Chemical and water plants need to shut off or throttle process liquid in a 4-inch line from a control room. The line carries liquid that would rust carbon steel. It must stay fully open to flow, and to cleaning pigs, when the valve is open. What is wanted is a trunnion mounted full bore ball valve with its own air-driven actuator, sold as one unit.

The valve hangs between two pipe flanges, which carry it. It stands outdoors in a pipe rack: there is free space to one side of the pipe, less above it and little below. Plant air is normally 5 bar but can rise to 8.5 bar. If the air fails, the valve should stay where it is. Fitters must be able to tighten the shaft seal with the actuator in place, and to exchange the actuator without opening the pressure shell. Major repair is done on the bench.

| Item | Target or limit |
|---|---|
| Yearly volume | 400 |
| Line pressure | 50 bar at up to 38 °C, all of it across the shut ball, from either side |
| Shell test | 75 bar |
| Ends | ASME B16.5 NPS 4 Class 300, raised face; 305 mm face to face (ASME B16.10) |
| Clear bore when open | at least 100 mm |
| Room from the pipe axis | 700 mm to one side, 520 mm above, 220 mm below |
| Mass of the unit | at most 125 kg |
| Torque at shut, 5 bar air | at least 1.4 times what the valve needs |
| Ball jammed, 8.5 bar air | nothing yields |
| Travel | 90°, each end adjustable by 2° either way |
| Control | follows a 4–20 mA signal; position readable at the valve |
| Actuator face | ISO 5211 |
| Shaft | cannot be blown out by line pressure |

The designer's answer:

**What the line does to the ball**

The seats seal to the shell on a 118 mm circle. At 50 bar the shut ball is pushed along the pipe with 5 MPa × π/4 × 118² = 54.7 kN. The two trunnions share it, 27.3 kN each, so the shaft bears none of it.

Trunnion friction takes about 54.7 kN × 25 mm × 0.08 = 109 N·m. With seats and packing I estimate up to 280 N·m, still to be tested. The actuator must therefore deliver 392 N·m at shut; I rate it at 400 N·m.

**Which way the unit points**

| Choice | Alternative | Why it loses |
|---|---|---|
| Shaft horizontal, cylinder upright | Shaft upright | Valve, bracket, actuator and positioner reach 592 mm along the shaft; only 520 mm is free above |
| Cylinder above the housing | Cylinder hanging | It reaches 455 mm from the axis; only 220 mm is free below |
| Shell split across the pipe | Ball lifted out through the shaft side | Each seat would have to draw back about 4 mm to let the ball pass, and the opening must be as wide as the ball |
| Crank and links | Scotch yoke of equal stroke | At shut its 45° slot pushes the rod sideways with the full thrust; the links, 2° off line, with 4% of it (67% at open) |
| Crank and links | Rack and pinion of equal stroke | Similar torque (557 N·m before friction), but needs cut teeth and a rack guide |

**Shell and joint**

The body holds the ball, one seat and the shaft opening; a cap closes the other end. The barrel is 13 mm thick and 10.5 mm at the ledge corner, where hoop stress at 50 bar is 5 × 85 / 10.5 = 40 MPa. Pressure inside the 186 mm gasket pulls the joint with 136 kN, or 17 kN on each of eight M16 studs: 108 MPa on 157 mm².

**Carrying the ball, sealing the bore**

The ball is 156 mm across, with 50 mm trunnions in PTFE-lined bushes. Each bush sits in a 20 mm plate held between ledges of body and cap. Bearing pressure is 27.3 kN / (49.9 × 18.3 mm) = 30 MPa.

Each seat is a steel ring with a PTFE insert; only the insert touches the ball. A ring spring gives 1,500 N of first contact. Line pressure adds to it, because the seat's O-ring lies outside the sealing band. In throttling, part of the insert hangs over the port with pressure beneath it, so a bead locks it into an undercut.

**A shaft that stays in and survives a jam**

A 39 mm collar bears under the bonnet through a PTFE washer, so pressure cannot drive the shaft out. Two sets of disc springs, 2,850 N each, load four packing rings with 5,700 N / 471 mm² = 12 MPa and follow them as they settle.

A regulator on the side of the bracket, locked at 5 bar, feeds the positioner, but the shaft must also outlast its failure. A jammed ball at 8.5 bar gives 17.1 kN × 62 mm = 1,060 N·m before friction. That is 348 MPa of shear in a plain 25 mm shaft, and an estimated 375 MPa at the keyway. Steel 420 at 35 HRC yields in shear near 490 MPa. A 22 mm shaft would see 507 MPa. The tang is oblong (34 × 24 mm), so the key can only lie along the ball's bore and the pointer is always true.

**Room for the gland under the actuator**

The gland studs end 77 mm above the valve's pad. A 119 mm high bracket, open above and below, leaves 34 mm over them for nuts and spanner. The actuator face is ISO 5211 F12. Working torque can pass 600 N·m, above F10's 500 N·m.

**Cylinder, crank and stops**

The bore is 160 mm. At 5 bar the piston gives 9.7 kN when closing, its weaker way because the rod takes up some of the area. On a 59.3 mm arm at shut that is 575 N·m before friction. A 140 mm bore gives 435 N·m, which leaves 8% for friction where I expect about 15%. The 62 mm crank and 84 mm links turn 90.2 mm of stroke into 90°. The arm never falls below 53 mm.

Air drives both ways and there is no return spring, so only friction is left to hold the ball if air fails. Both stop screws meet the rod itself, so the links never carry stop loads. The housing floor under the open stop is 16 mm thick against 10 mm in the walls, since it takes 17.1 kN at every stroke at 8.5 bar, should the regulator fail.

**Pieces and how they are made at 400 a year**

| Pieces | Material | Process and what it asks |
|---|---|---|
| Body, cap | stainless 316 | sand cast, turned, drilled; draft, fillets, seat pocket and joint in one chucking; raised faces turned to Ra 3.2 to 6.3 µm |
| Ball | 316, hard chromed | cast, turned, bored, ground; sphere and trunnions on one axis |
| Seats | 316 | turned; grooves reachable by a bar |
| Bonnet, gland | 316 | cast or cut from bar; bores in one chucking |
| Inserts, packing | PTFE (inserts carbon filled) | turned from tube |
| Spacers, thrust washer, bonnet gasket | PTFE | cut from 1.5 mm sheet |
| Trunnion plates; links | 316; S355 | cut from plate, fits machined |
| Shaft; rod and pins | 420; 42CrMo4 | turned, milled; shaft and rod ground |
| Bracket | S355 tube, painted | sawn, faced, bored, tapped |
| Housing, cover, cylinder ends | cast iron, painted | sand cast, machined; even walls, 1° draft |
| Lever | ductile iron, nickel plated | sand cast, machined |
| Cylinder; piston | 6063-T6; 6061-T6 | extruded, honed, anodised; turned |
| Pointer, mount; coupling | 304; 303 | laser cut, mount bent; turned |

An iron barrel of the same section would add about 12 kg (2.76 million mm³ × 4.5 g/cm³) and use up nearly all the mass in hand.

Bought: studs, screws, nuts, washers, dowels, the key, seals, springs, wrapped bushes, circlips, plugs, elbows, the regulator and the positioner, which reads the hub through a VDI/VDE 3845 slot.

**Order of assembly**

1. Push one seat into the body, then the ball with spacers, bushes and plates.
2. Fit shaft, thrust washer, gasket and bonnet, then packing and gland.
3. Close with gasket, cap and second seat. Fit key and bracket.
4. Build the actuator separately: lever, then rod with links from above. The crank pin enters through a plugged hole. Then fit cover, cylinder, piston, cap and stops.
5. Slide it on the shaft, screw it to the bracket, then fit mount, coupling, pointer, positioner and regulator.

**Check against the brief**

The buyer's answers on 50 bar and on the liquid, and the ball's change of steel, hold up release; the model below has body, cap and ball in 316, not in duplex steel.

| Target | Verdict |
|---|---|
| 400 a year | the processes chosen suit 8 a week; machine hours are still to be worked out |
| 50 bar across the ball | shell and bushes met by calculation (40 MPa against a yield of 205, 30 MPa against about 140); studs still to be worked out with their preload; seat tightness to be tested; flange rating missed: B16.5 rates Class 300 flanges of 316 at 49.6 bar, so 50 bar is 0.4 over. Will the buyer take 49.6 bar? If not, body and cap must be cast in duplex steel, rated 51.7 bar, at more cost |
| 75 bar shell test | to be tested; the skin of the joint flange fillets may yield once, so their stress at 75 bar must be calculated first, and the fillets enlarged if it goes deeper |
| Ends | met: 305 mm, flange and bolt sizes; both raised faces are turned to B16.5's finish, Ra 3.2 to 6.3 µm, as rings 3 mm apart and 0.15 mm deep would be coarser than it asks |
| Bore | met, 101.6 mm |
| Room | met: 592 mm side, 455 mm above, 183 mm below; stop adjustment adds about 3 mm |
| Mass | about 112 kg estimated; to be weighed |
| Torque reserve | about 1.7 estimated; to be tested |
| Jammed ball | missed by the ball as drawn; shaft has margin, but the key presses the iron lever with about 350 MPa and the tang's edges press the ball with about 300 MPa, so both may yield there; 1,060 N·m is also 6% over F12's nominal 1,000. The regulator, set to 5 bar ahead of the positioner, cuts this to 1,060 × 5 / 8.5 = 624 N·m, so 206 MPa on the lever and 176 MPa on the ball, which yield near 250 and 205 MPa; its pressure drop takes a little of the torque reserve. But the tang's long sides bear first (flats 25 mm long, 26 mm deep), their edges press the ball with 3 × 624,000 / (2 × 26 × 12.5²) = 230 MPa, over its 205: the ball must be cast in duplex steel, which yields above 400 MPa, and then jam tested |
| Travel | met, 90°, 3° either way |
| Signal; staying put without air | to be tested; friction must first be compared with the flow's torque on a part-open ball, and if it is less, lock-up valves must trap the cylinder's air |
| Position readable | met by two opposite notches in the pointer: the upper one shows when shut; when open it is behind the positioner, where alone it could only be read at an angle from above, but the other then lies 42 to 50 mm from the axis, past the positioner's edge at 35.5 mm |
| ISO 5211 face | met, F12: 85 mm spigot, four M12 on a 125 mm circle |
| Shaft retention | met by the collar: 39 mm cannot pass the bonnet's 25.25 mm hole, and the push is only 5 × π/4 × 25² = 2.5 kN |
| Gland and actuator access | met: 34 mm over the gland studs; drawn off the shaft, the actuator reaches 592 + 87 = 679 mm of the 700, and the bonnet stays shut |
| Outdoors | outer iron and carbon steel painted or plated, O-rings at hub and cover; to be spray tested, and the positioner's enclosure rating must be specified |

Still open: steel 420 resists corrosion less well than 316, and the liquid wets the shaft's foot. The buyer must name the liquid; if 420 does not suit it, the shaft must be made of 17-4 PH steel.

Trade-offs I accept:
- The shaft has no radial bearing in the bonnet.
- The positioner is held from one side.
- The screws of the cylinder base sit inside the pressure space on bonded seals.
- About 60 mm of the cylinder stays empty below the piston at open, which costs air.

design.py (build123d, millimetres) builds the pieces and their assembly, and ends with product, the parts list, where each made piece names the folder of its shop programs. Its other words: bodies: what moves as one, the first standing still; joins: how the copies of a body hold; joints: a tree, each at 0 in the pose drawn; holds_by: the pair that keeps a setting, or hand, or load; stops: copies that meet at the end of a range; loops: pins that close a linkage; order: each copy with the way it comes from, and how far; show: about six seconds of the product at work; stands: false if it is held, hung or bolted down; mounted: what a wall, door or bench holds; yearly: how many are made in a year; spec: the ratings, loads, sizes and flows of such a product; turn: leaves its place by turning. Part 1 of 2:

FILE: design.py
"""Trunnion mounted full bore ball valve, DN100 Class 300, with a double-acting cylinder actuator. It stands shut."""
from math import asin, copysign, cos, degrees, pi, radians, sin, sqrt, tan

from build123d import *


PLAY = 0.05  # off the shaft of a running or slip fit
STOCK, DRAFT = 3, 1  # on the machined faces and the walls of castings
PITCH = {5: 0.8, 6: 1, 8: 1.25, 10: 1.5, 12: 1.75, 16: 2}
CLEAR = {5: 5.5, 6: 6.6, 8: 9, 10: 11, 12: 13.5, 16: 17.5}
PORT_D, PORT_PITCH, PORT_DEPTH = 13.157, 1.337, 13  # ISO 7-1 Rp 1/4
ACCESS_D, ACCESS_PITCH = 26.441, 1.814  # ISO 7-1 Rp 3/4
PITCH.update({PORT_D: PORT_PITCH, ACCESS_D: ACCESS_PITCH})
CORD, GROOVE_W, GROOVE_DEPTH = 3.5, 4.7, 2.8  # O-ring and its groove

# Valve shell: z runs along the pipe, from the middle of the ball
BORE, LENGTH, BODY_END = 101.6, 305, 140  # ASME B16.10 long pattern
CAP_END = BODY_END - LENGTH
FLANGE_D, FLANGE_T, FLANGE_EDGE, HUB_R, HUB_H = 255, 32, 3, 80, 5  # ASME B16.5 NPS 4 Class 300
RAISED_D, RAISED_H, BORE_EDGE = 157.2, 1.6, 1.5  # raised faces turned to Ra 3.2 to 6.3 micrometres, too fine to draw
PIPE_BOLT_CIRCLE, PIPE_BOLT_HOLE, BOLTS = 200, 22.25, 8
SEAM, BODY_JOINT_T, CAP_JOINT_T, JOINT_EDGE = -48, 18, 22.5, 1
STUD_CIRCLE, STUD_L = 222, 65
STUD_TAP, PAD_TAP = 24, 24
SHELL_R, SHOULDER_R, NECK_R = 98, 85, 72
CAVITY_R, LEDGE, LEDGE_R = 85, 38, 70  # counterbore and ledges for the trunnion plates
POCKET_R, POCKET_MOUTH, POCKET_FLOOR, TAIL_R, TAIL_END = 65.5, 54, 69, 59, 80  # seat pocket
GASKET_BORE, GASKET_D, GASKET_T = 172, 186, 2.5  # as squeezed
GASKET_R = GASKET_D / 2 + 0.6  # its recess leaves it room to spread
PAD_TOP, PAD_L, PAD_W, PAD_T, PAD_NECK = 142, 194, 70, 15, 108
PAD_SCREWS = (158, 40)
BONNET_BORE, BONNET_STEP, COLLAR_BORE = 52, 106, 42
BONNET_STUDS, BONNET_STUD_L, BONNET_TAP = (66, 46), 40, 16
BOSS_TOP, BOSS_Z, TAG_SIDE, DRAIN_D = 102, 13, 22, 28  # marking pad on top; drain boss below

# Ball, seats and shaft: z runs along the shaft, for the seats along the pipe, from the middle of the ball
BALL_R, BALL_FLAT, PORT_EDGE, TRUNNION_D, TRUNNION_END = 78, 58, 1, 50, 79
DRIVE_L, DRIVE_W, DRIVE_CORNER, DRIVE_FILLET = 34, 24, 4.5, 3  # oblong, so that the key can only lie along the bore
SEAT_FACE, SEAT_BACK, SEAT_GROOVE = 54.5, 64.5, 72  # sealed on its tail, just outside the insert: the line presses it on
INSERT_BORE, INSERT_D, INSERT_FACE, INSERT_FLOOR, INSERT_TIGHT = 106, 115, 53.8, 62.5, 0.08  # the soft seat and its groove
INSERT_BEAD_D, INSERT_BEAD_W, INSERT_BEAD_Z = 117, 4, 57.5  # locks it in an undercut, so that pressure can't lift it into the port
SEAT_SPRING_W, SEAT_SPRING_H = 6, POCKET_FLOOR - SEAT_BACK  # the coil's width and its working height
SHEET_T, SPACER_D = 1.5, 68  # washers cut from sheet
PLATE_IN, PLATE_W, PLATE_H, TRUNNION_BUSH = BALL_FLAT + SHEET_T + 0.2, 100, 2 * (LEDGE - PLAY), (TRUNNION_D, 55, 20)
PLATE_OUT = PLATE_IN + TRUNNION_BUSH[2]
SHAFT_D, SHAFT_FOOT, COLLAR_D, COLLAR_FILLET, SHAFT_TIP = 25, 52, 39, 1.5, 345
KEY, KEY_L, KEY_Z, KEYWAY_DEPTH = 6.35, 76.2, 303, 3.6  # ANSI B17.1 1/4 in square key
BONNET_L, BONNET_W, BONNET_T, REGISTER_D = 94, 66, 16, 100  # its turned corners centre the bracket on the shaft
BONNET_GAP, BONNET_NOSE = 1, 3  # the flange stands off the pad, so the nuts load the gasket, which the nose shuts in
STEM_GROOVE = (29, 113, 3.4)  # root, height and width
PACKING_D, PACKING_T, PACKING_RINGS, PACKING_FLOOR = 35, 6, 4, 124
GLAND_NOSE, GLAND_T, GLAND_R, GLAND_EAR, GLAND_STUDS, GLAND_STUD_L = 16, 12, 24, 13, 60, 75
DISC_D, DISC_BORE, DISC_T, DISCS, STACK_H = 25, 12.2, 1.5, 16, 26.4  # DIN 2093 A25 in series, 32.8 high when free
STACK_WASHER = 3  # on the top disc's rim
BONNET_SEAT, BONNET_UNDER = BONNET_STEP + SHEET_T, PAD_TOP + BONNET_GAP
BONNET_FOOT, BONNET_TOP = BONNET_SEAT - BONNET_NOSE, BONNET_UNDER + BONNET_T
COLLAR_TOP = BONNET_FOOT - SHEET_T
GLAND_FOOT = PACKING_FLOOR + PACKING_RINGS * PACKING_T
GLAND_TOP = GLAND_FOOT + GLAND_NOSE + GLAND_T

# Bracket: a mitred length of rectangular tube
TUBE_H, TUBE_W, TUBE_WALL, TUBE_R, TUBE_L, TUBE_MITRE = 120, 180, 8, 16, 194, 9.5
FACING = 0.5  # milled off both mounting faces
BRACKET_H, BRACKET_WALL = TUBE_H - 2 * FACING, TUBE_WALL - FACING
F12_CIRCLE, F12_SPIGOT, F12_SPIGOT_H = 125, 85, 3  # ISO 5211 F12
REGULATOR_T, REGULATOR_SCREWS, REGULATOR_SCREW_L = 50, 50, 60  # two M8 screws go through it into the bracket's side

# Actuator housing: x runs along the pipe, y up, z toward the valve, from the shaft's axis
CASE_HALF, CASE_FACE, CASE_EDGE = 69, 88, 10
CASE_NOSE, CASE_NOSE_H, CASE_BACK, CASE_TOP, CASE_BOTTOM = -81, 57, 111, 134, -140
CASE_SHAPE = [(CASE_NOSE, -CASE_NOSE_H, 12), (20, CASE_BOTTOM, 12), (CASE_BACK, CASE_BOTTOM, 16), (CASE_BACK, CASE_TOP - 2, 16),
              (8, CASE_TOP - 2, 16), (CASE_NOSE, CASE_NOSE_H, 24)]
CASE_WALL, CORE_CORNER, CORE_EDGE = 10, 8, 4  # wall and inside radii
FLOOR_T = 16  # the floor takes the piston's whole thrust at the open stop
CASE_PAD, PAD_CORNER, RIB_W, RIB_H, LUG_W, LUG_X = 126, 12, 6, 2.5, 16, -19
ROD_X = 63  # the cylinder's axis, off the shaft's
DECK_T, DECK_W, DECK_L, DECK_BORE, DECK_SCREWS, DECK_TAP = 20, 108, 92, 72, 68, 32
COVER_SEAT, COVER_REACH, OPENING_R, OPENING_EYE_R = 73, 100, 42, 24
COVER_CORD, COVER_GROOVE = 3, (6, 4, 2.3)  # O-ring round the opening; its groove's distance, width and depth
COVER_SHAPE = [(-CASE_PAD / 2, -CASE_PAD / 2, PAD_CORNER), (COVER_REACH, -CASE_PAD / 2, PAD_CORNER), (COVER_REACH, COVER_REACH, PAD_CORNER),
               (36, COVER_REACH, PAD_CORNER), (-8, CASE_PAD / 2, PAD_CORNER), (-CASE_PAD / 2, CASE_PAD / 2, PAD_CORNER)]
COVER_SCREWS, COVER_DOWELS = [(-48, -48), (86, -48), (86, 86), (-48, 48)], [(-20, -54), (86, 55)]
COVER_TAP, HEAD_POCKET = 18, (15, 8.5)
DOWEL_D, DOWEL_L, DOWEL_TIGHT, DOWEL_SLIP = 8, 24, 7.98, 8.03  # its holes in the housing and the cover
HUB_BUSH, BEARING_BOSS_D, BOSS_FACE = (50, 55, 30), 72, 44
HUB_LIP_D, HUB_SEAL_D, HUB_SEAL_Z = 50.4, 56, 79  # an O-ring outside each bush keeps the weather out
ACCESS_BOSS_R, ACCESS_PLUG_L = 22, 12  # the crank pin goes in here, with its near circlip on
BREATHER = (80, CASE_BOTTOM, -35)  # vents and drains the case
STOP_BOSS_D, STOP_BOSS_OUT, STOP_BOSS_IN, STOP_TAP = 32, -143, -112, 36

# Linkage
CRANK, CRANK_SHUT, TRAVEL, LINK_L = 62, 15, 90, 84  # degrees above the horizontal when shut: nearly its full leverage
ARM_T, EYE_R, LEVER_D, LEVER_RELIEF, LEVER_SOCKET, LEVER_END = 20, 14, 58, 32, 78, 93
PIN_D, LINK_R, LINK_BUSH, SIDE_PLAY = 16, 14, (16, 18, 12), 0.25
CLIP_GROOVE, CLIP_SLOT, CLIP_T, PIN_END = 15.2, 1.1, 1, 3.5  # DIN 471 16 x 1
LINK_T = LINK_BUSH[2]
CLIP_Z = ARM_T / 2 + LINK_T + 2 * SIDE_PLAY
EYE_SHUT, EYE_OPEN = [(CRANK * cos(radians(a)), CRANK * sin(radians(a))) for a in (CRANK_SHUT, CRANK_SHUT - TRAVEL)]
ROD_SHUT, ROD_OPEN = [y + sqrt(LINK_L**2 - (ROD_X - x) ** 2) for x, y in (EYE_SHUT, EYE_OPEN)]
STROKE = ROD_SHUT - ROD_OPEN
ROD_TAIL, ROD_TAIL_D = 65, 18  # the rod's tail meets the open stop screw, so neither stop loads the linkage
OPEN_STOP_TIP = ROD_OPEN - ROD_TAIL

# Cylinder: z up
CYL_D, CYL_SIDE, CYL_CORNER, CYL_L, CYL_SCREWS = 188, 176, 17, 236, 141
CYL_BORE, CYL_TAP = 160, 25
M12_SCREW_L = 35  # one length for the cylinder's ends and the actuator's face
SPIGOT_H, SPIGOT_GROOVE = 10, 2.5
BASE_T, BASE_EAR_T, BASE_CROSS, BASE_NOTCH_R = 23.5, 14, 102, 10
BASE_SPIGOT_H, BASE_HOLE, AIR_R, AIR_D = 3, 10.5, 65, 8
LID_T, DOME_R, DOME_H, LID_BOSS_R, LID_BOSS_H = 15, 80, 19, 30, 21
SPOT_D, SPOT_Z = 26, 15
ROD_D, ROD_HOLE, ROD_BUSH, ROD_SEAL_D, ROD_SEAL_Z = 30, 30.2, (30, 34, 20), 36, -2
ROD_EYE, ROD_RUN_OUT, ROD_SHOULDER, ROD_SEAT_D, ROD_TOP = 16, 3, 220, 22, 278  # from the pin
ROD_GROOVE = (18.8, 12, 2.65)  # root, height over the shoulder, width
PISTON_D, PISTON_T, PISTON_GROOVE, BAND_GROOVE = CYL_BORE - 0.6, 32, (150.8, 19.5, 7.2), (157, 5, 10)  # root, height, width
PISTON_LEAD, CYL_LEAD = (0.7, 1.5), (0.8, 2)  # for the O-rings
SHUT_STOP_L, OPEN_STOP_L = 70, 120
CYL_FOOT = CASE_TOP + BASE_T

# Positioner, its mount and its drive, in the housing's frame
METER_GAP, METER_T, METER_SIDE, METER_MID, METER_RIM, METER_LID = 59, 30, 132, (31.5, -35), 7, 49
FOOT_SCREWS, FOOT_TAP, SLOT_HEIGHT = (30, 80), 9, 30  # VDI/VDE 3845 size AA2 face on the cover
MOUNT_T, MOUNT_X, MOUNT_BACK, MOUNT_TOP = 5, 51, 99, 18
FOOT_X, FOOT_Y, FOOT_CORNER, FOOT_HOLE = 34, 48, 6, 52
MOUNT_SCREWS = [(x, y) for x in (58, 74) for y in (-35, 5)]  # the positioner's own side fixing
POINTER_D, POINTER_T, POINTER_NOTCH, POINTER_GAP = 100, 1.5, 8, 5  # its two notches lie parallel to the bore: the positioner hides one
COUPLING_T, COUPLING_SPIGOT, COUPLING_D, COUPLING_SCREWS, COUPLING_TAP = 5, 6, 20, 41, 13
COUPLING_L = CASE_FACE + SLOT_HEIGHT - LEVER_END
POINTER_HOLE = COUPLING_D + 0.3  # it lies on the coupling's flange, centred on the stem
SLOT_W, SLOT_DEPTH, SLOT_TAP = 4, 6, 16  # VDI/VDE 3845 drive slot, 2 deeper than its least, with its M6 thread

UP, DOWN = (Align.CENTER, Align.CENTER, Align.MIN), (Align.CENTER, Align.CENTER, Align.MAX)
CUT = Mode.SUBTRACT


def outline(points):
    """A face through corner points; a third number rounds that corner."""
    with BuildSketch() as face:
        Polygon(*[p[:2] for p in points], align=None)
        for x, y, radius in (p for p in points if len(p) == 3):
            fillet(face.vertices().sort_by_distance((x, y, 0))[0], radius)
    return face.sketch


def turned(profile):
    """A solid about z from (radius, z) points."""
    with BuildPart() as part:
        with BuildSketch(Plane.XZ):
            add(outline(profile))
        revolve(axis=Axis.Z)
    return part.part


def ring(bore, outside, height, foot=0):
    return turned([(bore / 2, foot), (outside / 2, foot), (outside / 2, foot + height), (bore / 2, foot + height)])


def tap_drill(d):
    return round((d - PITCH[d]) * 10 - 0.01) / 10


def drilled(d, depth):
    """A blind hole from z = 0 down, with the drill's point."""
    return turned([(0, 0), (d / 2, 0), (d / 2, -depth), (0, -depth - 0.3 * d)])


def tapped(d, depth):
    """A tapped hole from z = 0 down, drilled two pitches deeper."""
    core, floor = tap_drill(d) / 2, -depth - 2 * PITCH[d]
    return turned([(0, 0), (d / 2, 0), (d / 2, -depth), (core, -depth), (core, floor), (0, floor - 0.6 * core)])


def grid(across, along=None):
    return GridLocations(across, along or across, 2, 2)


def bolt_ring(circle, count=BOLTS):
    """Holes that straddle the centre lines."""
    return PolarLocations(circle / 2, count, 180 / count)


def flipped(profile):
    return [(r, -z, *rest) for r, z, *rest in profile]


def teardrop(r0, r1, distance, angle=0):
    """Two circles joined by tangents: the first at the origin."""
    lean = asin((r0 - r1) / distance)
    with BuildSketch() as face:
        Circle(r0)
        with Locations((distance, 0)):
            Circle(r1)
        side = [(r0 * sin(lean), r0 * cos(lean)), (distance + r1 * sin(lean), r1 * cos(lean))]
        Polygon(*flipped(side), *side[::-1], align=None)
    return face.sketch.rotate(Axis.Z, angle)


# ---- Valve

def pipe_flange(end):
    """From the bore over the raised face and the rim to the hub."""
    r, e = FLANGE_D / 2, FLANGE_EDGE
    depths = [(BORE / 2, BORE_EDGE), (BORE / 2 + BORE_EDGE, 0), (RAISED_D / 2, 0), (RAISED_D / 2 + RAISED_H, RAISED_H), (r - e, RAISED_H),
              (r, RAISED_H + e), (r, FLANGE_T - e), (r - e, FLANGE_T), (HUB_R, FLANGE_T, 1.5), (HUB_R, FLANGE_T + HUB_H)]
    return [(radius, end - copysign(depth, end), *rest) for radius, depth, *rest in depths]


BODY_BACK, CAP_BACK = SEAM + BODY_JOINT_T, SEAM - CAP_JOINT_T
POCKET = [(LEDGE_R, LEDGE), (POCKET_R + 1, POCKET_MOUTH - 3), (POCKET_R, POCKET_MOUTH), (POCKET_R, POCKET_FLOOR), (TAIL_R + 0.8, POCKET_FLOOR),
          (TAIL_R, POCKET_FLOOR + 2), (TAIL_R, TAIL_END), (BORE / 2, TAIL_END)]
BODY_SHELL = [(NECK_R, 91, 8), (SHOULDER_R, 80, 5), (SHOULDER_R, 58, 20), (SHELL_R, 38, 40), (SHELL_R, BODY_BACK + 1, 4), (FLANGE_D / 2, BODY_BACK, 2)]
BODY_JOINT = [(FLANGE_D / 2, SEAM + JOINT_EDGE), (FLANGE_D / 2 - JOINT_EDGE, SEAM), (GASKET_R, SEAM), (GASKET_R, SEAM + GASKET_T),
              (CAVITY_R + 1, SEAM + GASKET_T), (CAVITY_R, SEAM + GASKET_T + 1), (CAVITY_R, LEDGE)]
CAP_NECK = [(NECK_R, CAP_END + FLANGE_T + 17, 10), (NECK_R, CAP_BACK - 17, 10)]
CAP_JOINT = [(HUB_R, CAP_BACK - HUB_H), (HUB_R, CAP_BACK, 1.5), (FLANGE_D / 2 - JOINT_EDGE, CAP_BACK), (FLANGE_D / 2, CAP_BACK + JOINT_EDGE),
             (FLANGE_D / 2, SEAM - JOINT_EDGE), (FLANGE_D / 2 - JOINT_EDGE, SEAM), (CAVITY_R - PLAY, SEAM), (CAVITY_R - PLAY, -LEDGE - 0.5),
             (CAVITY_R - PLAY - 0.5, -LEDGE)]
PAD_FACE = Plane((-PAD_TOP, 0, 0), x_dir=(0, -1, 0), z_dir=(-1, 0, 0))
DRAIN_FACE = Plane((0, BOSS_TOP, BOSS_Z), z_dir=(0, 1, 0))


def body_bosses(stock=0):
    """The mounting pad on its neck, the marking pad and the drain boss."""
    top, under, root = -PAD_TOP - stock, PAD_T - PAD_TOP, -SHELL_R + 22
    half = [(top, PAD_L / 2), (under, PAD_L / 2, 5), (under + 3, PAD_NECK / 2, 5), (root, PAD_NECK / 2)]
    ridge = [(top - PAD_L / 2 * tan(radians(DRAFT)), 0)] if stock else []
    with BuildPart() as bosses:
        with BuildSketch():
            add(outline(ridge + half + flipped(half)[::-1]))
        extrude(amount=PAD_W, both=True)
        with BuildSketch(Plane.XZ):
            Rectangle(4 * PAD_TOP, PAD_W + PAD_L * tan(radians(DRAFT)))
        extrude(amount=PAD_L, both=True, taper=DRAFT, mode=Mode.INTERSECT)
        with BuildSketch(Plane((0, -BOSS_TOP, BOSS_Z), z_dir=(0, 1, 0))):
            RectangleRounded(TAG_SIDE, TAG_SIDE, 2)
        with BuildSketch(DRAIN_FACE.reverse()):
            Circle(DRAIN_D / 2)
        extrude(amount=10, taper=-5)
    return bosses.part


def make_body():
    with BuildPart() as body:
        add(body_bosses())
        Cylinder(CAVITY_R + 2, LENGTH, mode=CUT)
        add(turned(pipe_flange(BODY_END) + BODY_SHELL + BODY_JOINT + POCKET))
        with Locations((0, 0, BODY_END)), bolt_ring(PIPE_BOLT_CIRCLE):
            Hole(PIPE_BOLT_HOLE / 2, FLANGE_T + 1)
        with Locations(Plane.YX.offset(-SEAM)), bolt_ring(STUD_CIRCLE):
            add(tapped(16, STUD_TAP), mode=CUT)
        with Locations(PAD_FACE):
            Hole(BONNET_BORE / 2, PAD_TOP - BONNET_STEP)
            Hole(COLLAR_BORE / 2, PAD_TOP - BALL_FLAT)
            with grid(*BONNET_STUDS):
                add(tapped(10, BONNET_TAP), mode=CUT)
            with grid(*PAD_SCREWS):
                Hole(12 / 2, PAD_TAP)
        with Locations(DRAIN_FACE):
            Hole(PORT_D / 2, BOSS_TOP - BALL_R)
    return body.part


def make_body_cap():
    with BuildPart() as cap:
        add(turned(pipe_flange(CAP_END) + CAP_NECK + CAP_JOINT + flipped(POCKET)))
        with Locations((0, 0, CAP_END)), bolt_ring(PIPE_BOLT_CIRCLE):
            Hole(PIPE_BOLT_HOLE / 2, FLANGE_T + 1)
        with Locations((0, 0, SEAM)), bolt_ring(STUD_CIRCLE):
            Hole(CLEAR[16] / 2, CAP_JOINT_T + 1)
    return cap.part


TRUNNION = [(TRUNNION_D / 2 - PLAY - 1, TRUNNION_END), (TRUNNION_D / 2 - PLAY, TRUNNION_END - 1), (TRUNNION_D / 2 - PLAY, BALL_FLAT)]


def make_ball():
    with BuildPart() as ball:
        with BuildSketch() as section:
            Circle(BALL_R)
            with Locations((0, BORE / 2)):
                Rectangle(3 * BALL_R, 3 * BALL_R, align=(Align.CENTER, Align.MAX), mode=CUT)
            fillet(section.vertices().group_by(Axis.Y)[0], PORT_EDGE)
        revolve(axis=Axis.X)
        Box(3 * BALL_R, 3 * BALL_R, 2 * BALL_FLAT, mode=Mode.INTERSECT)
        trunnion = [(0, TRUNNION_END), *TRUNNION, (0, BALL_FLAT)]
        add([turned(trunnion), turned(flipped(trunnion))])
        with BuildSketch():
            RectangleRounded(DRIVE_L, DRIVE_W, DRIVE_CORNER)
        extrude(amount=TRUNNION_END, mode=CUT)
    return ball.part


SEAT_R, SEAT_TAIL_R = POCKET_R - 2 * PLAY, TAIL_R - PLAY
SEAT_CONE = [(INSERT_D / 2 + 0.5, SEAT_FACE), (BORE / 2, SEAT_FACE + 6)]  # stands 1 off the ball
SEAT_OUTSIDE = [(SEAT_TAIL_R - 0.5, TAIL_END - 1), (SEAT_TAIL_R, TAIL_END - 1.5), (SEAT_TAIL_R, SEAT_BACK), (SEAT_R - 0.5, SEAT_BACK),
                (SEAT_R, SEAT_BACK - 1), (SEAT_R, SEAT_FACE + 0.5), (SEAT_R - 0.5, SEAT_FACE)]


def insert_bead():
    return ring(INSERT_D, INSERT_BEAD_D, INSERT_BEAD_W, INSERT_BEAD_Z)

def make_seat():
    with BuildPart() as seat:
        add(turned(SEAT_CONE + [(BORE / 2, TAIL_END - 1)] + SEAT_OUTSIDE))
        add(ring(2 * (TAIL_R - GROOVE_DEPTH), 2 * TAIL_R, GROOVE_W, SEAT_GROOVE), mode=CUT)
        add([ring(INSERT_BORE, INSERT_D, INSERT_FLOOR), insert_bead()], mode=CUT)
    return seat.part


def make_seat_insert():
    with BuildPart() as insert:
        add(ring(INSERT_BORE - INSERT_TIGHT, INSERT_D + INSERT_TIGHT, INSERT_FLOOR - INSERT_FACE, INSERT_FACE))
        Sphere(BALL_R, mode=CUT)
        add(insert_bead())  # pressed in as a plain ring, then upset into the undercut at 150 C by a ball-shaped punch
    return insert.part

def make_trunnion_plate():
    with BuildPart() as plate:
        with Locations((0, 0, PLATE_IN)):
            Box(PLATE_W, PLATE_H, PLATE_OUT - PLATE_IN, align=UP)
        Cylinder(CAVITY_R - PLAY, 2 * LEDGE, rotation=(90, 0, 0), mode=Mode.INTERSECT)
        Hole(TRUNNION_BUSH[1] / 2)
    return plate.part


def make_bearing_spacer():
    return ring(TRUNNION_D + 1, SPACER_D, SHEET_T)


COLLAR_FOOT, SHAFT_R = TRUNNION_END + 0.5 + DRIVE_FILLET, (SHAFT_D - PLAY) / 2
SHAFT_STEM = [(SHAFT_R - 1, SHAFT_TIP), (SHAFT_R, SHAFT_TIP - 2), (SHAFT_R, COLLAR_TOP, COLLAR_FILLET), (COLLAR_D / 2, COLLAR_TOP)]
TANG, TANG_LEAD = (DRIVE_L - 2 * PLAY, DRIVE_W - 2 * PLAY, DRIVE_CORNER), 1
KEY_SEAT = Plane((SHAFT_D / 2 - KEYWAY_DEPTH, 0, KEY_Z), x_dir=(0, 0, 1), z_dir=(1, 0, 0))


def make_shaft():
    with BuildPart() as waste:  # round the tang, which runs out into the collar
        with BuildSketch(Plane.XY.offset(SHAFT_FOOT)):
            Circle(COLLAR_D)
            RectangleRounded(*TANG, mode=CUT)
        extrude(amount=COLLAR_FOOT - SHAFT_FOOT)
        fillet(waste.faces().sort_by(Axis.Z)[-1].inner_wires()[0].edges(), DRIVE_FILLET)
    with BuildPart() as shaft:
        add(turned([(0, SHAFT_TIP), *SHAFT_STEM, (COLLAR_D / 2, SHAFT_FOOT), (0, SHAFT_FOOT)]))
        add(waste.part, mode=CUT)
        chamfer(shaft.faces().sort_by(Axis.Z)[0].edges(), TANG_LEAD)
        with BuildSketch(KEY_SEAT):
            SlotOverall(KEY_L, KEY)
        extrude(amount=KEY, mode=CUT)
    return shaft.part


def make_thrust_bearing():
    return ring(SHAFT_D + 2 * COLLAR_FILLET + 0.5, COLLAR_BORE - 0.5, SHEET_T)


def make_bonnet_gasket():
    return ring(COLLAR_BORE + 0.2, BONNET_BORE - 0.4, SHEET_T)


def make_packing_ring():
    return ring(SHAFT_D - PLAY, PACKING_D, PACKING_T)


STEM_HOLE, REGISTER_R = SHAFT_D + 0.25, (REGISTER_D - PLAY) / 2
BONNET_SPIGOT = [(COLLAR_BORE / 2 - 0.15, BONNET_FOOT), (COLLAR_BORE / 2 - 0.15, BONNET_SEAT), ((BONNET_BORE - PLAY) / 2, BONNET_SEAT),
                 ((BONNET_BORE - PLAY) / 2, BONNET_UNDER)]
BONNET_RIM = [(REGISTER_R - 1, BONNET_TOP), (REGISTER_R, BONNET_TOP - 1), (REGISTER_R, BONNET_UNDER)]


def make_bonnet():
    with BuildPart() as bonnet:
        add(turned([(STEM_HOLE / 2, BONNET_FOOT), *BONNET_SPIGOT, *BONNET_RIM[::-1], (STEM_HOLE / 2, BONNET_TOP)]))
        Box(BONNET_L, BONNET_W, BONNET_TOP, align=UP, mode=Mode.INTERSECT)
        add(ring(SHAFT_D, STEM_GROOVE[0], STEM_GROOVE[2], STEM_GROOVE[1]), mode=CUT)
        with Locations((0, 0, BONNET_TOP)):
            Hole(PACKING_D / 2, BONNET_TOP - PACKING_FLOOR)
            with grid(*BONNET_STUDS):
                Hole(CLEAR[10] / 2, BONNET_T)
            with GridLocations(GLAND_STUDS, 0, 2, 1):
                Hole(12 / 2, BONNET_T)
    return bonnet.part


def gland_outline():
    with BuildSketch() as face:
        add([teardrop(GLAND_R, GLAND_EAR, GLAND_STUDS / 2, angle) for angle in (0, 180)])
    return face.sketch


def make_gland():
    with BuildPart() as gland:
        with BuildSketch(Plane.XY.offset(GLAND_NOSE)):
            add(gland_outline())
        extrude(amount=GLAND_T)
        Cylinder(PACKING_D / 2 - 2 * PLAY, GLAND_NOSE, align=UP)
        Hole(STEM_HOLE / 2)
        with GridLocations(GLAND_STUDS, 0, 2, 1):
            Hole(CLEAR[12] / 2)
    return gland.part


REGULATOR_FACE = Plane((0, -TUBE_W / 2, BRACKET_H / 2), x_dir=(0, 0, -1), z_dir=(0, -1, 0))


def make_bracket():
    flare = BRACKET_H / 2 * tan(radians(TUBE_MITRE))
    side = [(TUBE_L / 2 + flare, 0), (TUBE_L / 2 - flare, BRACKET_H)]
    with BuildPart() as bracket:
        with BuildSketch(Plane.YZ), Locations((0, BRACKET_H / 2)):
            RectangleRounded(TUBE_W, TUBE_H, TUBE_R)
            RectangleRounded(TUBE_W - 2 * TUBE_WALL, TUBE_H - 2 * TUBE_WALL, TUBE_R - TUBE_WALL, mode=CUT)
        extrude(amount=TUBE_L, both=True)
        with BuildSketch(Plane.XZ):
            Polygon(*side, *[(-x, z) for x, z in side[::-1]], align=None)
        extrude(amount=TUBE_W, both=True, mode=Mode.INTERSECT)
        with BuildSketch():
            Circle(REGISTER_D / 2)
            with grid(*PAD_SCREWS):
                Circle(CLEAR[12] / 2)
        with BuildSketch(Plane.XY.offset(BRACKET_H - BRACKET_WALL)):
            Circle(F12_SPIGOT / 2)
            with bolt_ring(F12_CIRCLE, 4):
                Circle(CLEAR[12] / 2)
        extrude(amount=BRACKET_WALL, mode=CUT)
        with Locations(REGULATOR_FACE), GridLocations(REGULATOR_SCREWS, 0, 2, 1):
            Hole(8 / 2, TUBE_WALL + 1)
    return bracket.part


# ---- Actuator

DECK_FACE = Plane((ROD_X, CASE_TOP, 0), x_dir=(1, 0, 0), z_dir=(0, 1, 0))
STOP_FACE = Plane((ROD_X, STOP_BOSS_OUT, 0), x_dir=(1, 0, 0), z_dir=(0, -1, 0))
BREATHER_FACE = Plane(BREATHER, x_dir=(1, 0, 0), z_dir=(0, -1, 0))
BUSH_R, BUSH_END = HUB_BUSH[1] / 2, BOSS_FACE + HUB_BUSH[2] + 0.5
HUB_BORE = [(BUSH_R + 0.6, BOSS_FACE), (BUSH_R, BOSS_FACE + 1), (BUSH_R, BUSH_END), (HUB_LIP_D / 2, BUSH_END), (HUB_LIP_D / 2, CASE_FACE + F12_SPIGOT_H)]


def hub_bore():
    """The seat of a hub bush, and the lip and groove of the O-ring outside it."""
    return turned([(0, BOSS_FACE), *HUB_BORE, (0, HUB_BORE[-1][1])]) + ring(HUB_BUSH[0], HUB_SEAL_D, GROOVE_W, HUB_SEAL_Z)


def opening(wider=0):
    return teardrop(OPENING_R + wider, OPENING_EYE_R + wider, CRANK, CRANK_SHUT)


def housing_blank():
    """The outside as cast, with stock on the pad, the cover's seat, the deck and the stop boss."""
    with BuildPart() as blank:
        with BuildSketch():
            add(outline(CASE_SHAPE))
        extrude(amount=CASE_HALF, both=True, taper=DRAFT)
        ends = blank.faces().sort_by(Axis.Z)
        fillet(ends[0].edges() + ends[-1].edges(), CASE_EDGE)
        with BuildSketch():  # bead on the parting
            offset(outline(CASE_SHAPE), RIB_H)
            Rectangle(-2 * CASE_NOSE + 20, 4 * CASE_TOP, align=(Align.MAX, Align.CENTER), mode=Mode.INTERSECT)
        extrude(amount=RIB_W / 2, both=True, taper=10)
        with BuildSketch(), Locations((LUG_X, CASE_TOP + STOCK)):
            Rectangle(ROD_X, DECK_T + 10, align=(Align.MIN, Align.MAX))
        extrude(amount=LUG_W / 2, both=True, taper=DRAFT)
        with BuildSketch(), Locations((ROD_X, CASE_TOP + STOCK)):
            Rectangle(DECK_L, DECK_T, align=(Align.CENTER, Align.MAX))
        extrude(amount=DECK_W / 2, both=True, taper=DRAFT)
        with BuildSketch(Plane.XY.offset(CASE_HALF - CASE_EDGE)):
            RectangleRounded(CASE_PAD, CASE_PAD, PAD_CORNER)
        with BuildSketch(Plane.XY.offset(CASE_HALF - CASE_EDGE)), Locations(EYE_SHUT):
            Circle(ACCESS_BOSS_R)
        extrude(amount=CASE_FACE - CASE_HALF + CASE_EDGE + F12_SPIGOT_H + 2, taper=DRAFT)
        with BuildSketch(Plane.XY.offset(CASE_EDGE - CASE_HALF)):
            add(outline(COVER_SHAPE))
        extrude(amount=CASE_HALF - CASE_EDGE - COVER_SEAT - STOCK, taper=DRAFT)
        with Locations(STOP_FACE.offset(STOCK)):
            Cylinder(STOP_BOSS_D / 2, CASE_WALL, align=DOWN)
    return blank.part


def housing_room(stock=0):
    """The cored inside, with the opening for the lever."""
    inner = CASE_HALF - CASE_WALL
    with BuildPart() as room:
        with BuildSketch() as section:
            offset(outline([p[:2] for p in CASE_SHAPE]), -CASE_WALL)
            with Locations((0, CASE_TOP - DECK_T)):
                Rectangle(4 * CASE_BACK, DECK_T, align=(Align.CENTER, Align.MIN), mode=CUT)
            with Locations((0, CASE_BOTTOM)):
                Rectangle(4 * CASE_BACK, FLOOR_T, align=(Align.CENTER, Align.MIN), mode=CUT)
            fillet(section.vertices(), CORE_CORNER)
        extrude(amount=inner, both=True, taper=DRAFT)
        ends = room.faces().sort_by(Axis.Z)
        fillet(ends[0].edges() + ends[-1].edges(), CORE_EDGE)
        boss = BEARING_BOSS_D / 2
        add(turned([(0, BOSS_FACE - stock), (boss, BOSS_FACE - stock), (boss, inner, CORE_EDGE), (boss + 5, inner), (boss + 5, CASE_HALF), (0, CASE_HALF)]), mode=CUT)
        with Locations(STOP_FACE):
            Cylinder(STOP_BOSS_D / 2, STOP_BOSS_IN - STOP_BOSS_OUT, align=DOWN, mode=CUT)
        with BuildSketch():
            add(opening())
        extrude(amount=-CASE_FACE - 20)
    return room.part


def make_housing():
    with BuildPart() as housing:
        add(housing_blank())
        add(housing_room(), mode=CUT)
        for face in (DECK_FACE, STOP_FACE, Plane.YX.offset(COVER_SEAT)):
            split(bisect_by=face, keep=Keep.BOTTOM)
        add(ring(F12_SPIGOT - 2 * PLAY, 2 * CASE_PAD, 10, CASE_FACE), mode=CUT)
        split(bisect_by=Plane.XY.offset(CASE_FACE + F12_SPIGOT_H), keep=Keep.BOTTOM)
        add(hub_bore(), mode=CUT)
        with Locations((0, 0, CASE_FACE)):
            with bolt_ring(F12_CIRCLE, 4):
                Hole(12 / 2, CASE_FACE - BOSS_FACE)
            with Locations(EYE_SHUT):
                Hole(ACCESS_D / 2, CASE_FACE - BOSS_FACE)
        middle, width, depth = COVER_GROOVE
        with BuildSketch(Plane.XY.offset(-COVER_SEAT)):
            add(opening(middle + width / 2))
            add(opening(middle - width / 2), mode=CUT)
        extrude(amount=depth, mode=CUT)
        with Locations((0, 0, -COVER_SEAT)):
            with Locations(*COVER_SCREWS):
                Hole(8 / 2, COVER_TAP)
            with Locations(*COVER_DOWELS):
                Hole(DOWEL_TIGHT / 2, COVER_TAP)
        with Locations(DECK_FACE):
            Hole(DECK_BORE / 2, DECK_TAP)
            with grid(DECK_SCREWS):
                add(tapped(10, DECK_TAP), mode=CUT)
        with Locations(STOP_FACE):
            Hole(12 / 2, STOP_TAP)
        with Locations(BREATHER_FACE):
            Hole(PORT_D / 2, FLOOR_T + 2)
    return housing.part


def make_housing_cover():
    with BuildPart() as cover:
        with BuildSketch(Plane.XY.offset(-COVER_SEAT)):
            add(outline(COVER_SHAPE))
        extrude(amount=COVER_SEAT - CASE_FACE, taper=DRAFT)
        with Locations((0, 0, -COVER_SEAT)):
            Cylinder(BEARING_BOSS_D / 2, COVER_SEAT - BOSS_FACE, align=UP)
        add(hub_bore(), rotation=(180, 0, 0), mode=CUT)
        with Locations(*COVER_DOWELS):
            Hole(DOWEL_SLIP / 2)
        with Locations(Plane.XY.offset(-CASE_FACE).reverse()), grid(*FOOT_SCREWS):
            add(tapped(5, FOOT_TAP), mode=CUT)
        with Locations(*COVER_SCREWS):
            Hole(CLEAR[8] / 2)
            with Locations((0, 0, -CASE_FACE)):
                Hole(HEAD_POCKET[0] / 2, HEAD_POCKET[1])
    return cover.part


def journal(end):
    """Half of the lever's hub, from its end in to the arm."""
    r, shoulder = (HUB_BUSH[0] - PLAY) / 2, BOSS_FACE - SIDE_PLAY
    return [(r - 1, end), (r, end - 2), (r, shoulder), (LEVER_D / 2, shoulder), (LEVER_D / 2, ARM_T / 2, 2)]


LEVER_FOOT, ARM_ANGLE, ARM_R, ARM_COLLAR_R = CASE_FACE - 2, 90 - CRANK_SHUT, 20, 35  # the keyway, along x, lies parallel to the ball's bore
KEYWAY_TOP = SHAFT_D / 2 - KEYWAY_DEPTH + KEY + 0.15


def lever_arm(stock=0):
    with BuildPart() as arm:
        with BuildSketch():
            add(teardrop(ARM_R, EYE_R, CRANK, ARM_ANGLE))
        with BuildSketch():
            Circle(ARM_COLLAR_R)
        extrude(amount=ARM_T / 2 + stock, both=True, taper=DRAFT)
    return arm.part


def make_lever():
    with BuildPart() as lever:
        add(lever_arm())
        root = [(ARM_COLLAR_R - 2, ARM_T / 2), (ARM_COLLAR_R - 2, -ARM_T / 2)]
        add(turned([(0, LEVER_END), *journal(LEVER_END), *root, *flipped(journal(LEVER_FOOT))[::-1], (0, -LEVER_FOOT)]))
        Hole(SHAFT_D / 2)
        with Locations((0, 0, LEVER_END)):
            Hole(LEVER_RELIEF / 2, LEVER_END + LEVER_FOOT - LEVER_SOCKET)
            with GridLocations(0, COUPLING_SCREWS, 1, 2):
                add(tapped(5, COUPLING_TAP), mode=CUT)
        Box(KEYWAY_TOP, KEY, 2 * LEVER_END, align=(Align.MIN, Align.CENTER, Align.CENTER), mode=CUT)
        with PolarLocations(CRANK, 1, ARM_ANGLE):
            Hole(PIN_D / 2)
    return lever.part


def make_link():
    with BuildPart() as link:
        with BuildSketch():
            SlotCenterToCenter(LINK_L, 2 * LINK_R)
            with GridLocations(LINK_L, 0, 2, 1):
                Circle(LINK_BUSH[1] / 2, mode=CUT)
        extrude(amount=LINK_T)
    return link.part


def make_link_pin():
    with BuildPart() as pin:
        Cylinder((PIN_D - PLAY) / 2, 2 * (CLIP_Z + PIN_END))
        chamfer(pin.edges().filter_by(GeomType.CIRCLE), 0.5)
        add([ring(CLIP_GROOVE, PIN_D, CLIP_SLOT, z) for z in (CLIP_Z, -CLIP_Z - CLIP_SLOT)], mode=CUT)
    return pin.part


ROD_R, ROD_NECK = ROD_D / 2 - PLAY, ROD_SHOULDER + PISTON_T - 1
ROD_PROFILE = [(6.5, ROD_TOP), (8, ROD_TOP - 1.5), (8, ROD_NECK), (ROD_SEAT_D / 2 - 0.8, ROD_NECK), ((ROD_SEAT_D - PLAY) / 2, ROD_NECK - 2),
               ((ROD_SEAT_D - PLAY) / 2, ROD_SHOULDER), (ROD_R - 0.8, ROD_SHOULDER), (ROD_R, ROD_SHOULDER - 2)]
ROD_END = [(ROD_TAIL_D / 2 - 3, -ROD_TAIL), (ROD_TAIL_D / 2, 8 - ROD_TAIL), (ROD_TAIL_D / 2, -ROD_EYE - 6), (ROD_R, -ROD_EYE)]
ROD_RELIEF = (13, 4.15)  # root and width behind the M16 thread


def make_piston_rod():
    with BuildPart() as rod:
        add(turned([(0, ROD_TOP), *ROD_PROFILE, *ROD_END[::-1], (0, -ROD_TAIL)]))
        add(ring(ROD_GROOVE[0], ROD_D, ROD_GROOVE[2], ROD_SHOULDER + ROD_GROOVE[1]), mode=CUT)
        add(ring(ROD_RELIEF[0], ROD_D, ROD_RELIEF[1], ROD_NECK), mode=CUT)
        with BuildSketch(Plane.XZ), Locations((0, ROD_EYE + ROD_RUN_OUT)), GridLocations(ARM_T + ROD_D, 0, 2, 1):
            RectangleRounded(ROD_D, ROD_TAIL, ROD_RUN_OUT, align=(Align.CENTER, Align.MAX))
        extrude(amount=ROD_D, both=True, mode=CUT)
        Cylinder(PIN_D / 2, ROD_D, rotation=(0, 90, 0), mode=CUT)
    return rod.part


def make_piston():
    with BuildPart() as piston:
        Cylinder(PISTON_D / 2, PISTON_T, align=UP)
        chamfer(piston.edges().filter_by(GeomType.CIRCLE), 1)
        Hole(ROD_SEAT_D / 2)
        Cone(ROD_SEAT_D / 2 + PISTON_LEAD[0], ROD_SEAT_D / 2, PISTON_LEAD[1], align=UP, mode=CUT)
        add([ring(root, CYL_BORE, width, z) for root, z, width in (PISTON_GROOVE, BAND_GROOVE)], mode=CUT)
    return piston.part


def lobes():
    """The outline of the cylinder and its two ends: a round with four corner lobes."""
    with BuildSketch() as face:
        RectangleRounded(CYL_SIDE, CYL_SIDE, CYL_CORNER)
        Circle(CYL_D / 2)
    return face.sketch


SPIGOT = [(CYL_BORE / 2 - PLAY - 0.5, SPIGOT_H), (CYL_BORE / 2 - PLAY, SPIGOT_H - 1), (CYL_BORE / 2 - PLAY, 0)]
SPIGOT_ROOT = CYL_BORE - 2 * GROOVE_DEPTH


def make_cylinder():
    with BuildPart() as cylinder:
        extrude(lobes(), CYL_L)
        mouth = [(0, 0), (CYL_BORE / 2 + CYL_LEAD[0], 0), (CYL_BORE / 2, CYL_LEAD[1])]
        add(turned(mouth + [(r, CYL_L - z) for r, z in mouth[::-1]]), mode=CUT)
        with Locations(Plane.YX, Plane.XY.offset(CYL_L)), grid(CYL_SCREWS):
            add(tapped(12, CYL_TAP), mode=CUT)
    return cylinder.part


BASE_PORT = Plane((0, CYL_D / 2, -BASE_T / 2), x_dir=(1, 0, 0), z_dir=(0, 1, 0))

BASE_FOOT, AIR_DEPTH = -BASE_T - BASE_SPIGOT_H, CYL_D / 2 - AIR_R + AIR_D / 2


def make_cylinder_base():
    with BuildPart() as base:
        extrude(lobes(), -BASE_T, taper=DRAFT)
        with BuildSketch(Plane.XY.offset(-BASE_EAR_T)), grid(BASE_CROSS + CYL_SIDE / 2):  # recesses for the screw heads
            RectangleRounded(CYL_SIDE / 2, CYL_SIDE / 2, BASE_NOTCH_R)
        extrude(amount=-BASE_T, mode=CUT)
        add(turned([(0, SPIGOT_H), *SPIGOT, (DECK_BORE / 2 - PLAY, 0), (DECK_BORE / 2 - PLAY, BASE_FOOT), (0, BASE_FOOT)]))
        add(ring(SPIGOT_ROOT, CYL_BORE, GROOVE_W, SPIGOT_GROOVE), mode=CUT)
        Hole(ROD_HOLE / 2)
        add(ring(ROD_D, ROD_BUSH[1], ROD_BUSH[2], BASE_FOOT), mode=CUT)
        add(ring(ROD_D, ROD_SEAL_D, GROOVE_W, ROD_SEAL_Z), mode=CUT)
        with grid(CYL_SCREWS):
            Hole(CLEAR[12] / 2)
        with grid(DECK_SCREWS):
            Hole(BASE_HOLE / 2)
        with Locations(BASE_PORT):  # second air port
            add(tapped(PORT_D, PORT_DEPTH), mode=CUT)
            add(drilled(AIR_D, AIR_DEPTH), mode=CUT)
        with Locations((0, AIR_R, SPIGOT_H)):
            add(drilled(AIR_D, SPIGOT_H + BASE_T / 2), mode=CUT)
    return base.part


LID_TOP = [(LID_BOSS_R, LID_BOSS_H), (LID_BOSS_R, DOME_H, 1.5), (DOME_R, LID_T)]

def make_cylinder_cap():
    with BuildPart() as cap:
        extrude(lobes(), LID_T, taper=DRAFT)
        add(turned([(0, LID_BOSS_H), *LID_TOP, (DOME_R, 0), *flipped(SPIGOT)[::-1], (0, -SPIGOT_H)]))
        add(ring(SPIGOT_ROOT, CYL_BORE, GROOVE_W, -SPIGOT_GROOVE - GROOVE_W), mode=CUT)
        with grid(CYL_SCREWS):
            Hole(CLEAR[12] / 2)
        Hole(12 / 2)
        with Locations((0, AIR_R, SPOT_Z)):
            Cylinder(SPOT_D / 2, LID_T, align=UP, mode=CUT)
            Hole(PORT_D / 2, SPOT_Z + SPIGOT_H)
    return cap.part


def make_pointer():
    r = POINTER_D / 2
    x, y = r * cos(radians(POINTER_GAP)), r * sin(radians(POINTER_GAP))
    with BuildPart() as pointer:
        with BuildSketch():
            Circle(r)
            for way in (1, -1):
                Polygon(*[(way * a, way * b) for a, b in [(r - POINTER_NOTCH, 0), (x, -y), (r + 1, 0), (x, y)]], align=None, mode=CUT)
            Circle(POINTER_HOLE / 2, mode=CUT)
            with GridLocations(0, COUPLING_SCREWS, 1, 2):
                Circle(CLEAR[5] / 2, mode=CUT)
        extrude(amount=POINTER_T)
    return pointer.part


COUPLING_STEM = [(COUPLING_D / 2 - 1, COUPLING_L), (COUPLING_D / 2, COUPLING_L - 1), (COUPLING_D / 2, COUPLING_T), (HUB_BUSH[0] / 2, COUPLING_T)]
COUPLING_FOOT = [(LEVER_RELIEF / 2 - 1, -COUPLING_SPIGOT), (LEVER_RELIEF / 2 - PLAY, 1 - COUPLING_SPIGOT), (LEVER_RELIEF / 2 - PLAY, 0), (HUB_BUSH[0] / 2, 0)]


def make_coupling():
    with BuildPart() as coupling:
        add(turned([(0, COUPLING_L), *COUPLING_STEM, *COUPLING_FOOT[::-1], (0, -COUPLING_SPIGOT)]))
        with Locations((0, 0, COUPLING_L)):
            Box(COUPLING_D, SLOT_W, SLOT_DEPTH, align=DOWN, mode=CUT)
            add(tapped(6, SLOT_TAP), mode=CUT)
        with GridLocations(0, COUPLING_SCREWS, 1, 2):
            Hole(CLEAR[5] / 2)
    return coupling.part


FOOT_SHAPE = [(MOUNT_BACK, MOUNT_TOP), (FOOT_X + FOOT_Y - MOUNT_TOP, MOUNT_TOP), (FOOT_X, FOOT_Y), (-FOOT_X, FOOT_Y, FOOT_CORNER),
              (-FOOT_X, -FOOT_Y, FOOT_CORNER), (MOUNT_BACK, -FOOT_Y)]


def make_positioner_mount():
    """A channel from the positioner's back, at z = 0, to its foot on the cover."""
    t, top = MOUNT_T, METER_GAP
    section = [(-FOOT_X, top - t), (-FOOT_X, top), (MOUNT_BACK, top, 2 * t), (MOUNT_BACK, 0, 2 * t), (MOUNT_X, 0), (MOUNT_X, t),
               (MOUNT_BACK - t, t, t), (MOUNT_BACK - t, top - t, t)]
    with BuildPart() as mount:
        with BuildSketch(Plane.XZ):
            add(outline(section))
        extrude(amount=FOOT_Y, both=True)
        with BuildSketch():
            add(outline(FOOT_SHAPE))
        extrude(amount=top, mode=Mode.INTERSECT)
        with Locations((MOUNT_X, MOUNT_TOP)):
            Box(MOUNT_BACK, FOOT_Y, top, align=(Align.CENTER, Align.MIN, Align.CENTER), mode=CUT)
        Hole(FOOT_HOLE / 2)
        with grid(*FOOT_SCREWS):
            Hole(CLEAR[5] / 2)
        with Locations(*MOUNT_SCREWS):
            Hole(CLEAR[6] / 2, t)
    return mount.part


# ---- Bought parts

HEXAGON = {5: (8, 3.5, 4.7), 6: (10, 4, 5.2), 10: (16, 6.4, 8.4), 12: (18, 7.5, 10.8), 16: (24, 10, 14.8)}  # across flats, head, nut
LOCK_NUT_H, WASHER = 8, (17, 30, 3)
SEAL_RING, SEAL_LIP_BORE, SEAL_LIP = (12.6, 16, 1.5), 10.7, 0.22  # bonded seal M10: its steel ring takes the screw's load


def hexagon(flats, height):
    edge = 0.06 * flats
    with BuildPart() as head:
        with BuildSketch():
            RegularPolygon(flats / 2, 6, major_radius=False)
        extrude(amount=height)
        crown = [(0.49 * flats, 0), (0.6 * flats, edge), (0.6 * flats, height - edge), (0.49 * flats, height)]
        add(turned([(0, 0), *crown, (0, height)]), mode=Mode.INTERSECT)
    return head.part


def make_stud(d, length, crown=0):
    with BuildPart() as stud:
        Cylinder(d / 2, length, align=DOWN)
        chamfer(stud.edges().sort_by(Axis.Z)[0], 0.6)
        if crown:
            chamfer(stud.edges().sort_by(Axis.Z)[-1], crown)
    return stud.part


def make_bolt(d, length):
    with BuildPart() as bolt:
        add([hexagon(*HEXAGON[d][:2]), make_stud(d, length)])
    return bolt.part


def make_socket_screw(d, length):
    head, key = {5: (8.5, 4), 8: (13, 6), 10: (16, 8)}[d]
    with BuildPart() as screw:
        add(make_stud(d, length))
        Cylinder(head / 2, d, align=UP)
        with BuildSketch(Plane.XY.offset(d)):
            RegularPolygon(key / 2, 6, major_radius=False)
        extrude(amount=-0.55 * d, mode=CUT)
    return screw.part


def make_nut(d, height=None, collar=0):
    with BuildPart() as nut:
        add(hexagon(HEXAGON[d][0], height or HEXAGON[d][2]))
        if collar:
            Cylinder(0.47 * HEXAGON[d][0], HEXAGON[d][2] + collar, align=UP)
        Hole(d / 2)
    return nut.part


def make_o_ring(bore, cord):
    return Part() + Torus((bore + cord) / 2, cord / 2)


def make_seat_spring():
    with BuildPart() as spring:  # the coil's envelope at its working height
        with BuildSketch(Plane.XZ), Locations((TAIL_R + SEAT_SPRING_W / 2, 0)):
            Ellipse(SEAT_SPRING_W / 2, SEAT_SPRING_H / 2)
        revolve(axis=Axis.Z)
    return spring.part


def make_cover_o_ring():
    path = opening(COVER_GROOVE[0]).wire()
    with BuildPart() as cord:
        with BuildSketch(Plane(path @ 0, z_dir=path % 0)):
            Circle(COVER_CORD / 2)
        sweep(path=path)
    return cord.part


def make_sealing_lip():
    r, w, t = SEAL_LIP_BORE / 2, SEAL_RING[0] / 2, SEAL_RING[2]
    half = [(r, 0.3 * t), (r + 0.25, -SEAL_LIP), (r + 0.5, -SEAL_LIP), (w, 0)]
    return turned(half + [(radius, t - z) for radius, z in half[::-1]])


def make_disc_spring_set():
    step = STACK_H / DISCS
    cone = step - DISC_T
    with BuildPart() as stack:
        for k in range(DISCS):
            outer, inner = (k * step + cone * (k % 2), k * step + cone * (1 - k % 2))
            land = [(DISC_D / 2, outer), (DISC_D / 2 - 0.5, outer), (DISC_BORE / 2 + 0.5, inner), (DISC_BORE / 2, inner)]
            add(turned(land + [(r, z + DISC_T) for r, z in land[::-1]]))
        add(ring(DISC_BORE, DISC_D, STACK_WASHER, STACK_H))
    return stack.part


def make_key():
    with BuildPart() as key:
        with BuildSketch():
            SlotOverall(KEY_L, KEY)
        extrude(amount=KEY)
    return key.part


def make_circlip():
    inner, lug, gap = CLIP_GROOVE / 2, 3.7, 3.3
    with BuildPart() as clip:
        with BuildSketch():
            with Locations((0, 0.45)):
                Circle(inner + 1.75)
            Rectangle(3 * gap, inner + lug, align=(Align.CENTER, Align.MAX))
            Circle(inner + lug, mode=Mode.INTERSECT)
            Circle(inner, mode=CUT)
            Rectangle(gap, 2 * inner, align=(Align.CENTER, Align.MAX), mode=CUT)
            with Locations((-gap, -inner - 1.4), (gap, -inner - 1.4)):
                Circle(0.85, mode=CUT)
        extrude(amount=CLIP_T)
    return clip.part


PORT_GRIP = 11


def make_drain_plug():
    with BuildPart() as plug:
        add(make_stud(PORT_D, PORT_GRIP + 2).moved(Pos(0, 0, 2)))
        add(hexagon(14, 6).moved(Pos(0, 0, 2)))
    return plug.part


def make_breather():
    with BuildPart() as breather:  # its sintered filter is left out
        add(make_drain_plug())
        Hole(3)
    return breather.part


def make_access_plug():
    with BuildPart() as plug:
        add(make_stud(ACCESS_D, ACCESS_PLUG_L, 1))
        with BuildSketch():
            RegularPolygon(6, 6, major_radius=False)
        extrude(amount=-7, mode=CUT)
    return plug.part


def make_air_elbow(collar=3):
    neck, block, way = 16, 14, 7
    with BuildPart() as elbow:
        add(make_stud(PORT_D, PORT_GRIP))
        Cylinder(SPOT_D / 2 - 1, collar, align=UP)
        Cylinder(7.5, neck, align=UP)
        with Locations((0, 0, neck)):
            Box(block, block, block + 2, align=UP)
        with Locations(Plane((0, 0, neck + 8), x_dir=(1, 0, 0), z_dir=(0, 1, 0))):
            Cylinder(6, 16, align=UP)
            add(hexagon(14, 13).moved(Pos(0, 0, 16)))
            Cylinder(way / 2, 30, align=UP, mode=CUT)
        with Locations((0, 0, neck + 12)):
            Cylinder(way / 2, 50, align=DOWN, mode=CUT)
    return elbow.part


def make_positioner():
    with BuildPart() as case:
        with BuildSketch(), Locations(METER_MID):
            RectangleRounded(METER_SIDE, METER_SIDE, 4)
        extrude(amount=-METER_T)
        with grid(40, 46):  # lugs round the shaft
            Box(12, 5, 8, align=UP)
        with Locations((-20, 29), (-20, 0), (20, 0)):  # ribs
            Box(12, 2, 2.5, align=UP)
        with Locations((39, 14)):
            Hole(2, 6)
        with Locations((32, 24), (58, 24)):
            Cone(5, 4, 7, align=UP)
        Hole(6, 20)
        add(ring(12, 16.2, 2.2, -20.1), mode=CUT)
        with Locations(*MOUNT_SCREWS):
            Hole(6 / 2, 14)
    return case.part


def make_positioner_lid():
    x, y = METER_MID
    with BuildPart() as lid:
        with BuildSketch(), Locations((x, y)):
            RectangleRounded(METER_SIDE + 2, METER_SIDE + 2, 5)
        extrude(amount=-METER_RIM)
        with BuildSketch(Plane.XY.offset(-METER_RIM)), Locations((x, y)):
            RectangleRounded(METER_SIDE - 4, METER_SIDE - 4, 4)
        with BuildSketch(Plane.XY.offset(-METER_RIM - METER_LID)), Locations((x - 4, y + 1)):
            RectangleRounded(METER_SIDE - 21, METER_SIDE - 11, 4)
        loft()
        with BuildSketch(Plane.YZ.offset(x - 4)), Locations((y, -METER_RIM - METER_LID)):  # raised window
            Polygon((-58, 0), (-12, -10), (-5, 0), align=None)
        extrude(amount=METER_SIDE / 2 - 12, both=True)
    return lid.part


METER_DRIVE = CASE_FACE + METER_GAP - LEVER_END - COUPLING_L  # from the positioner's back to the coupling
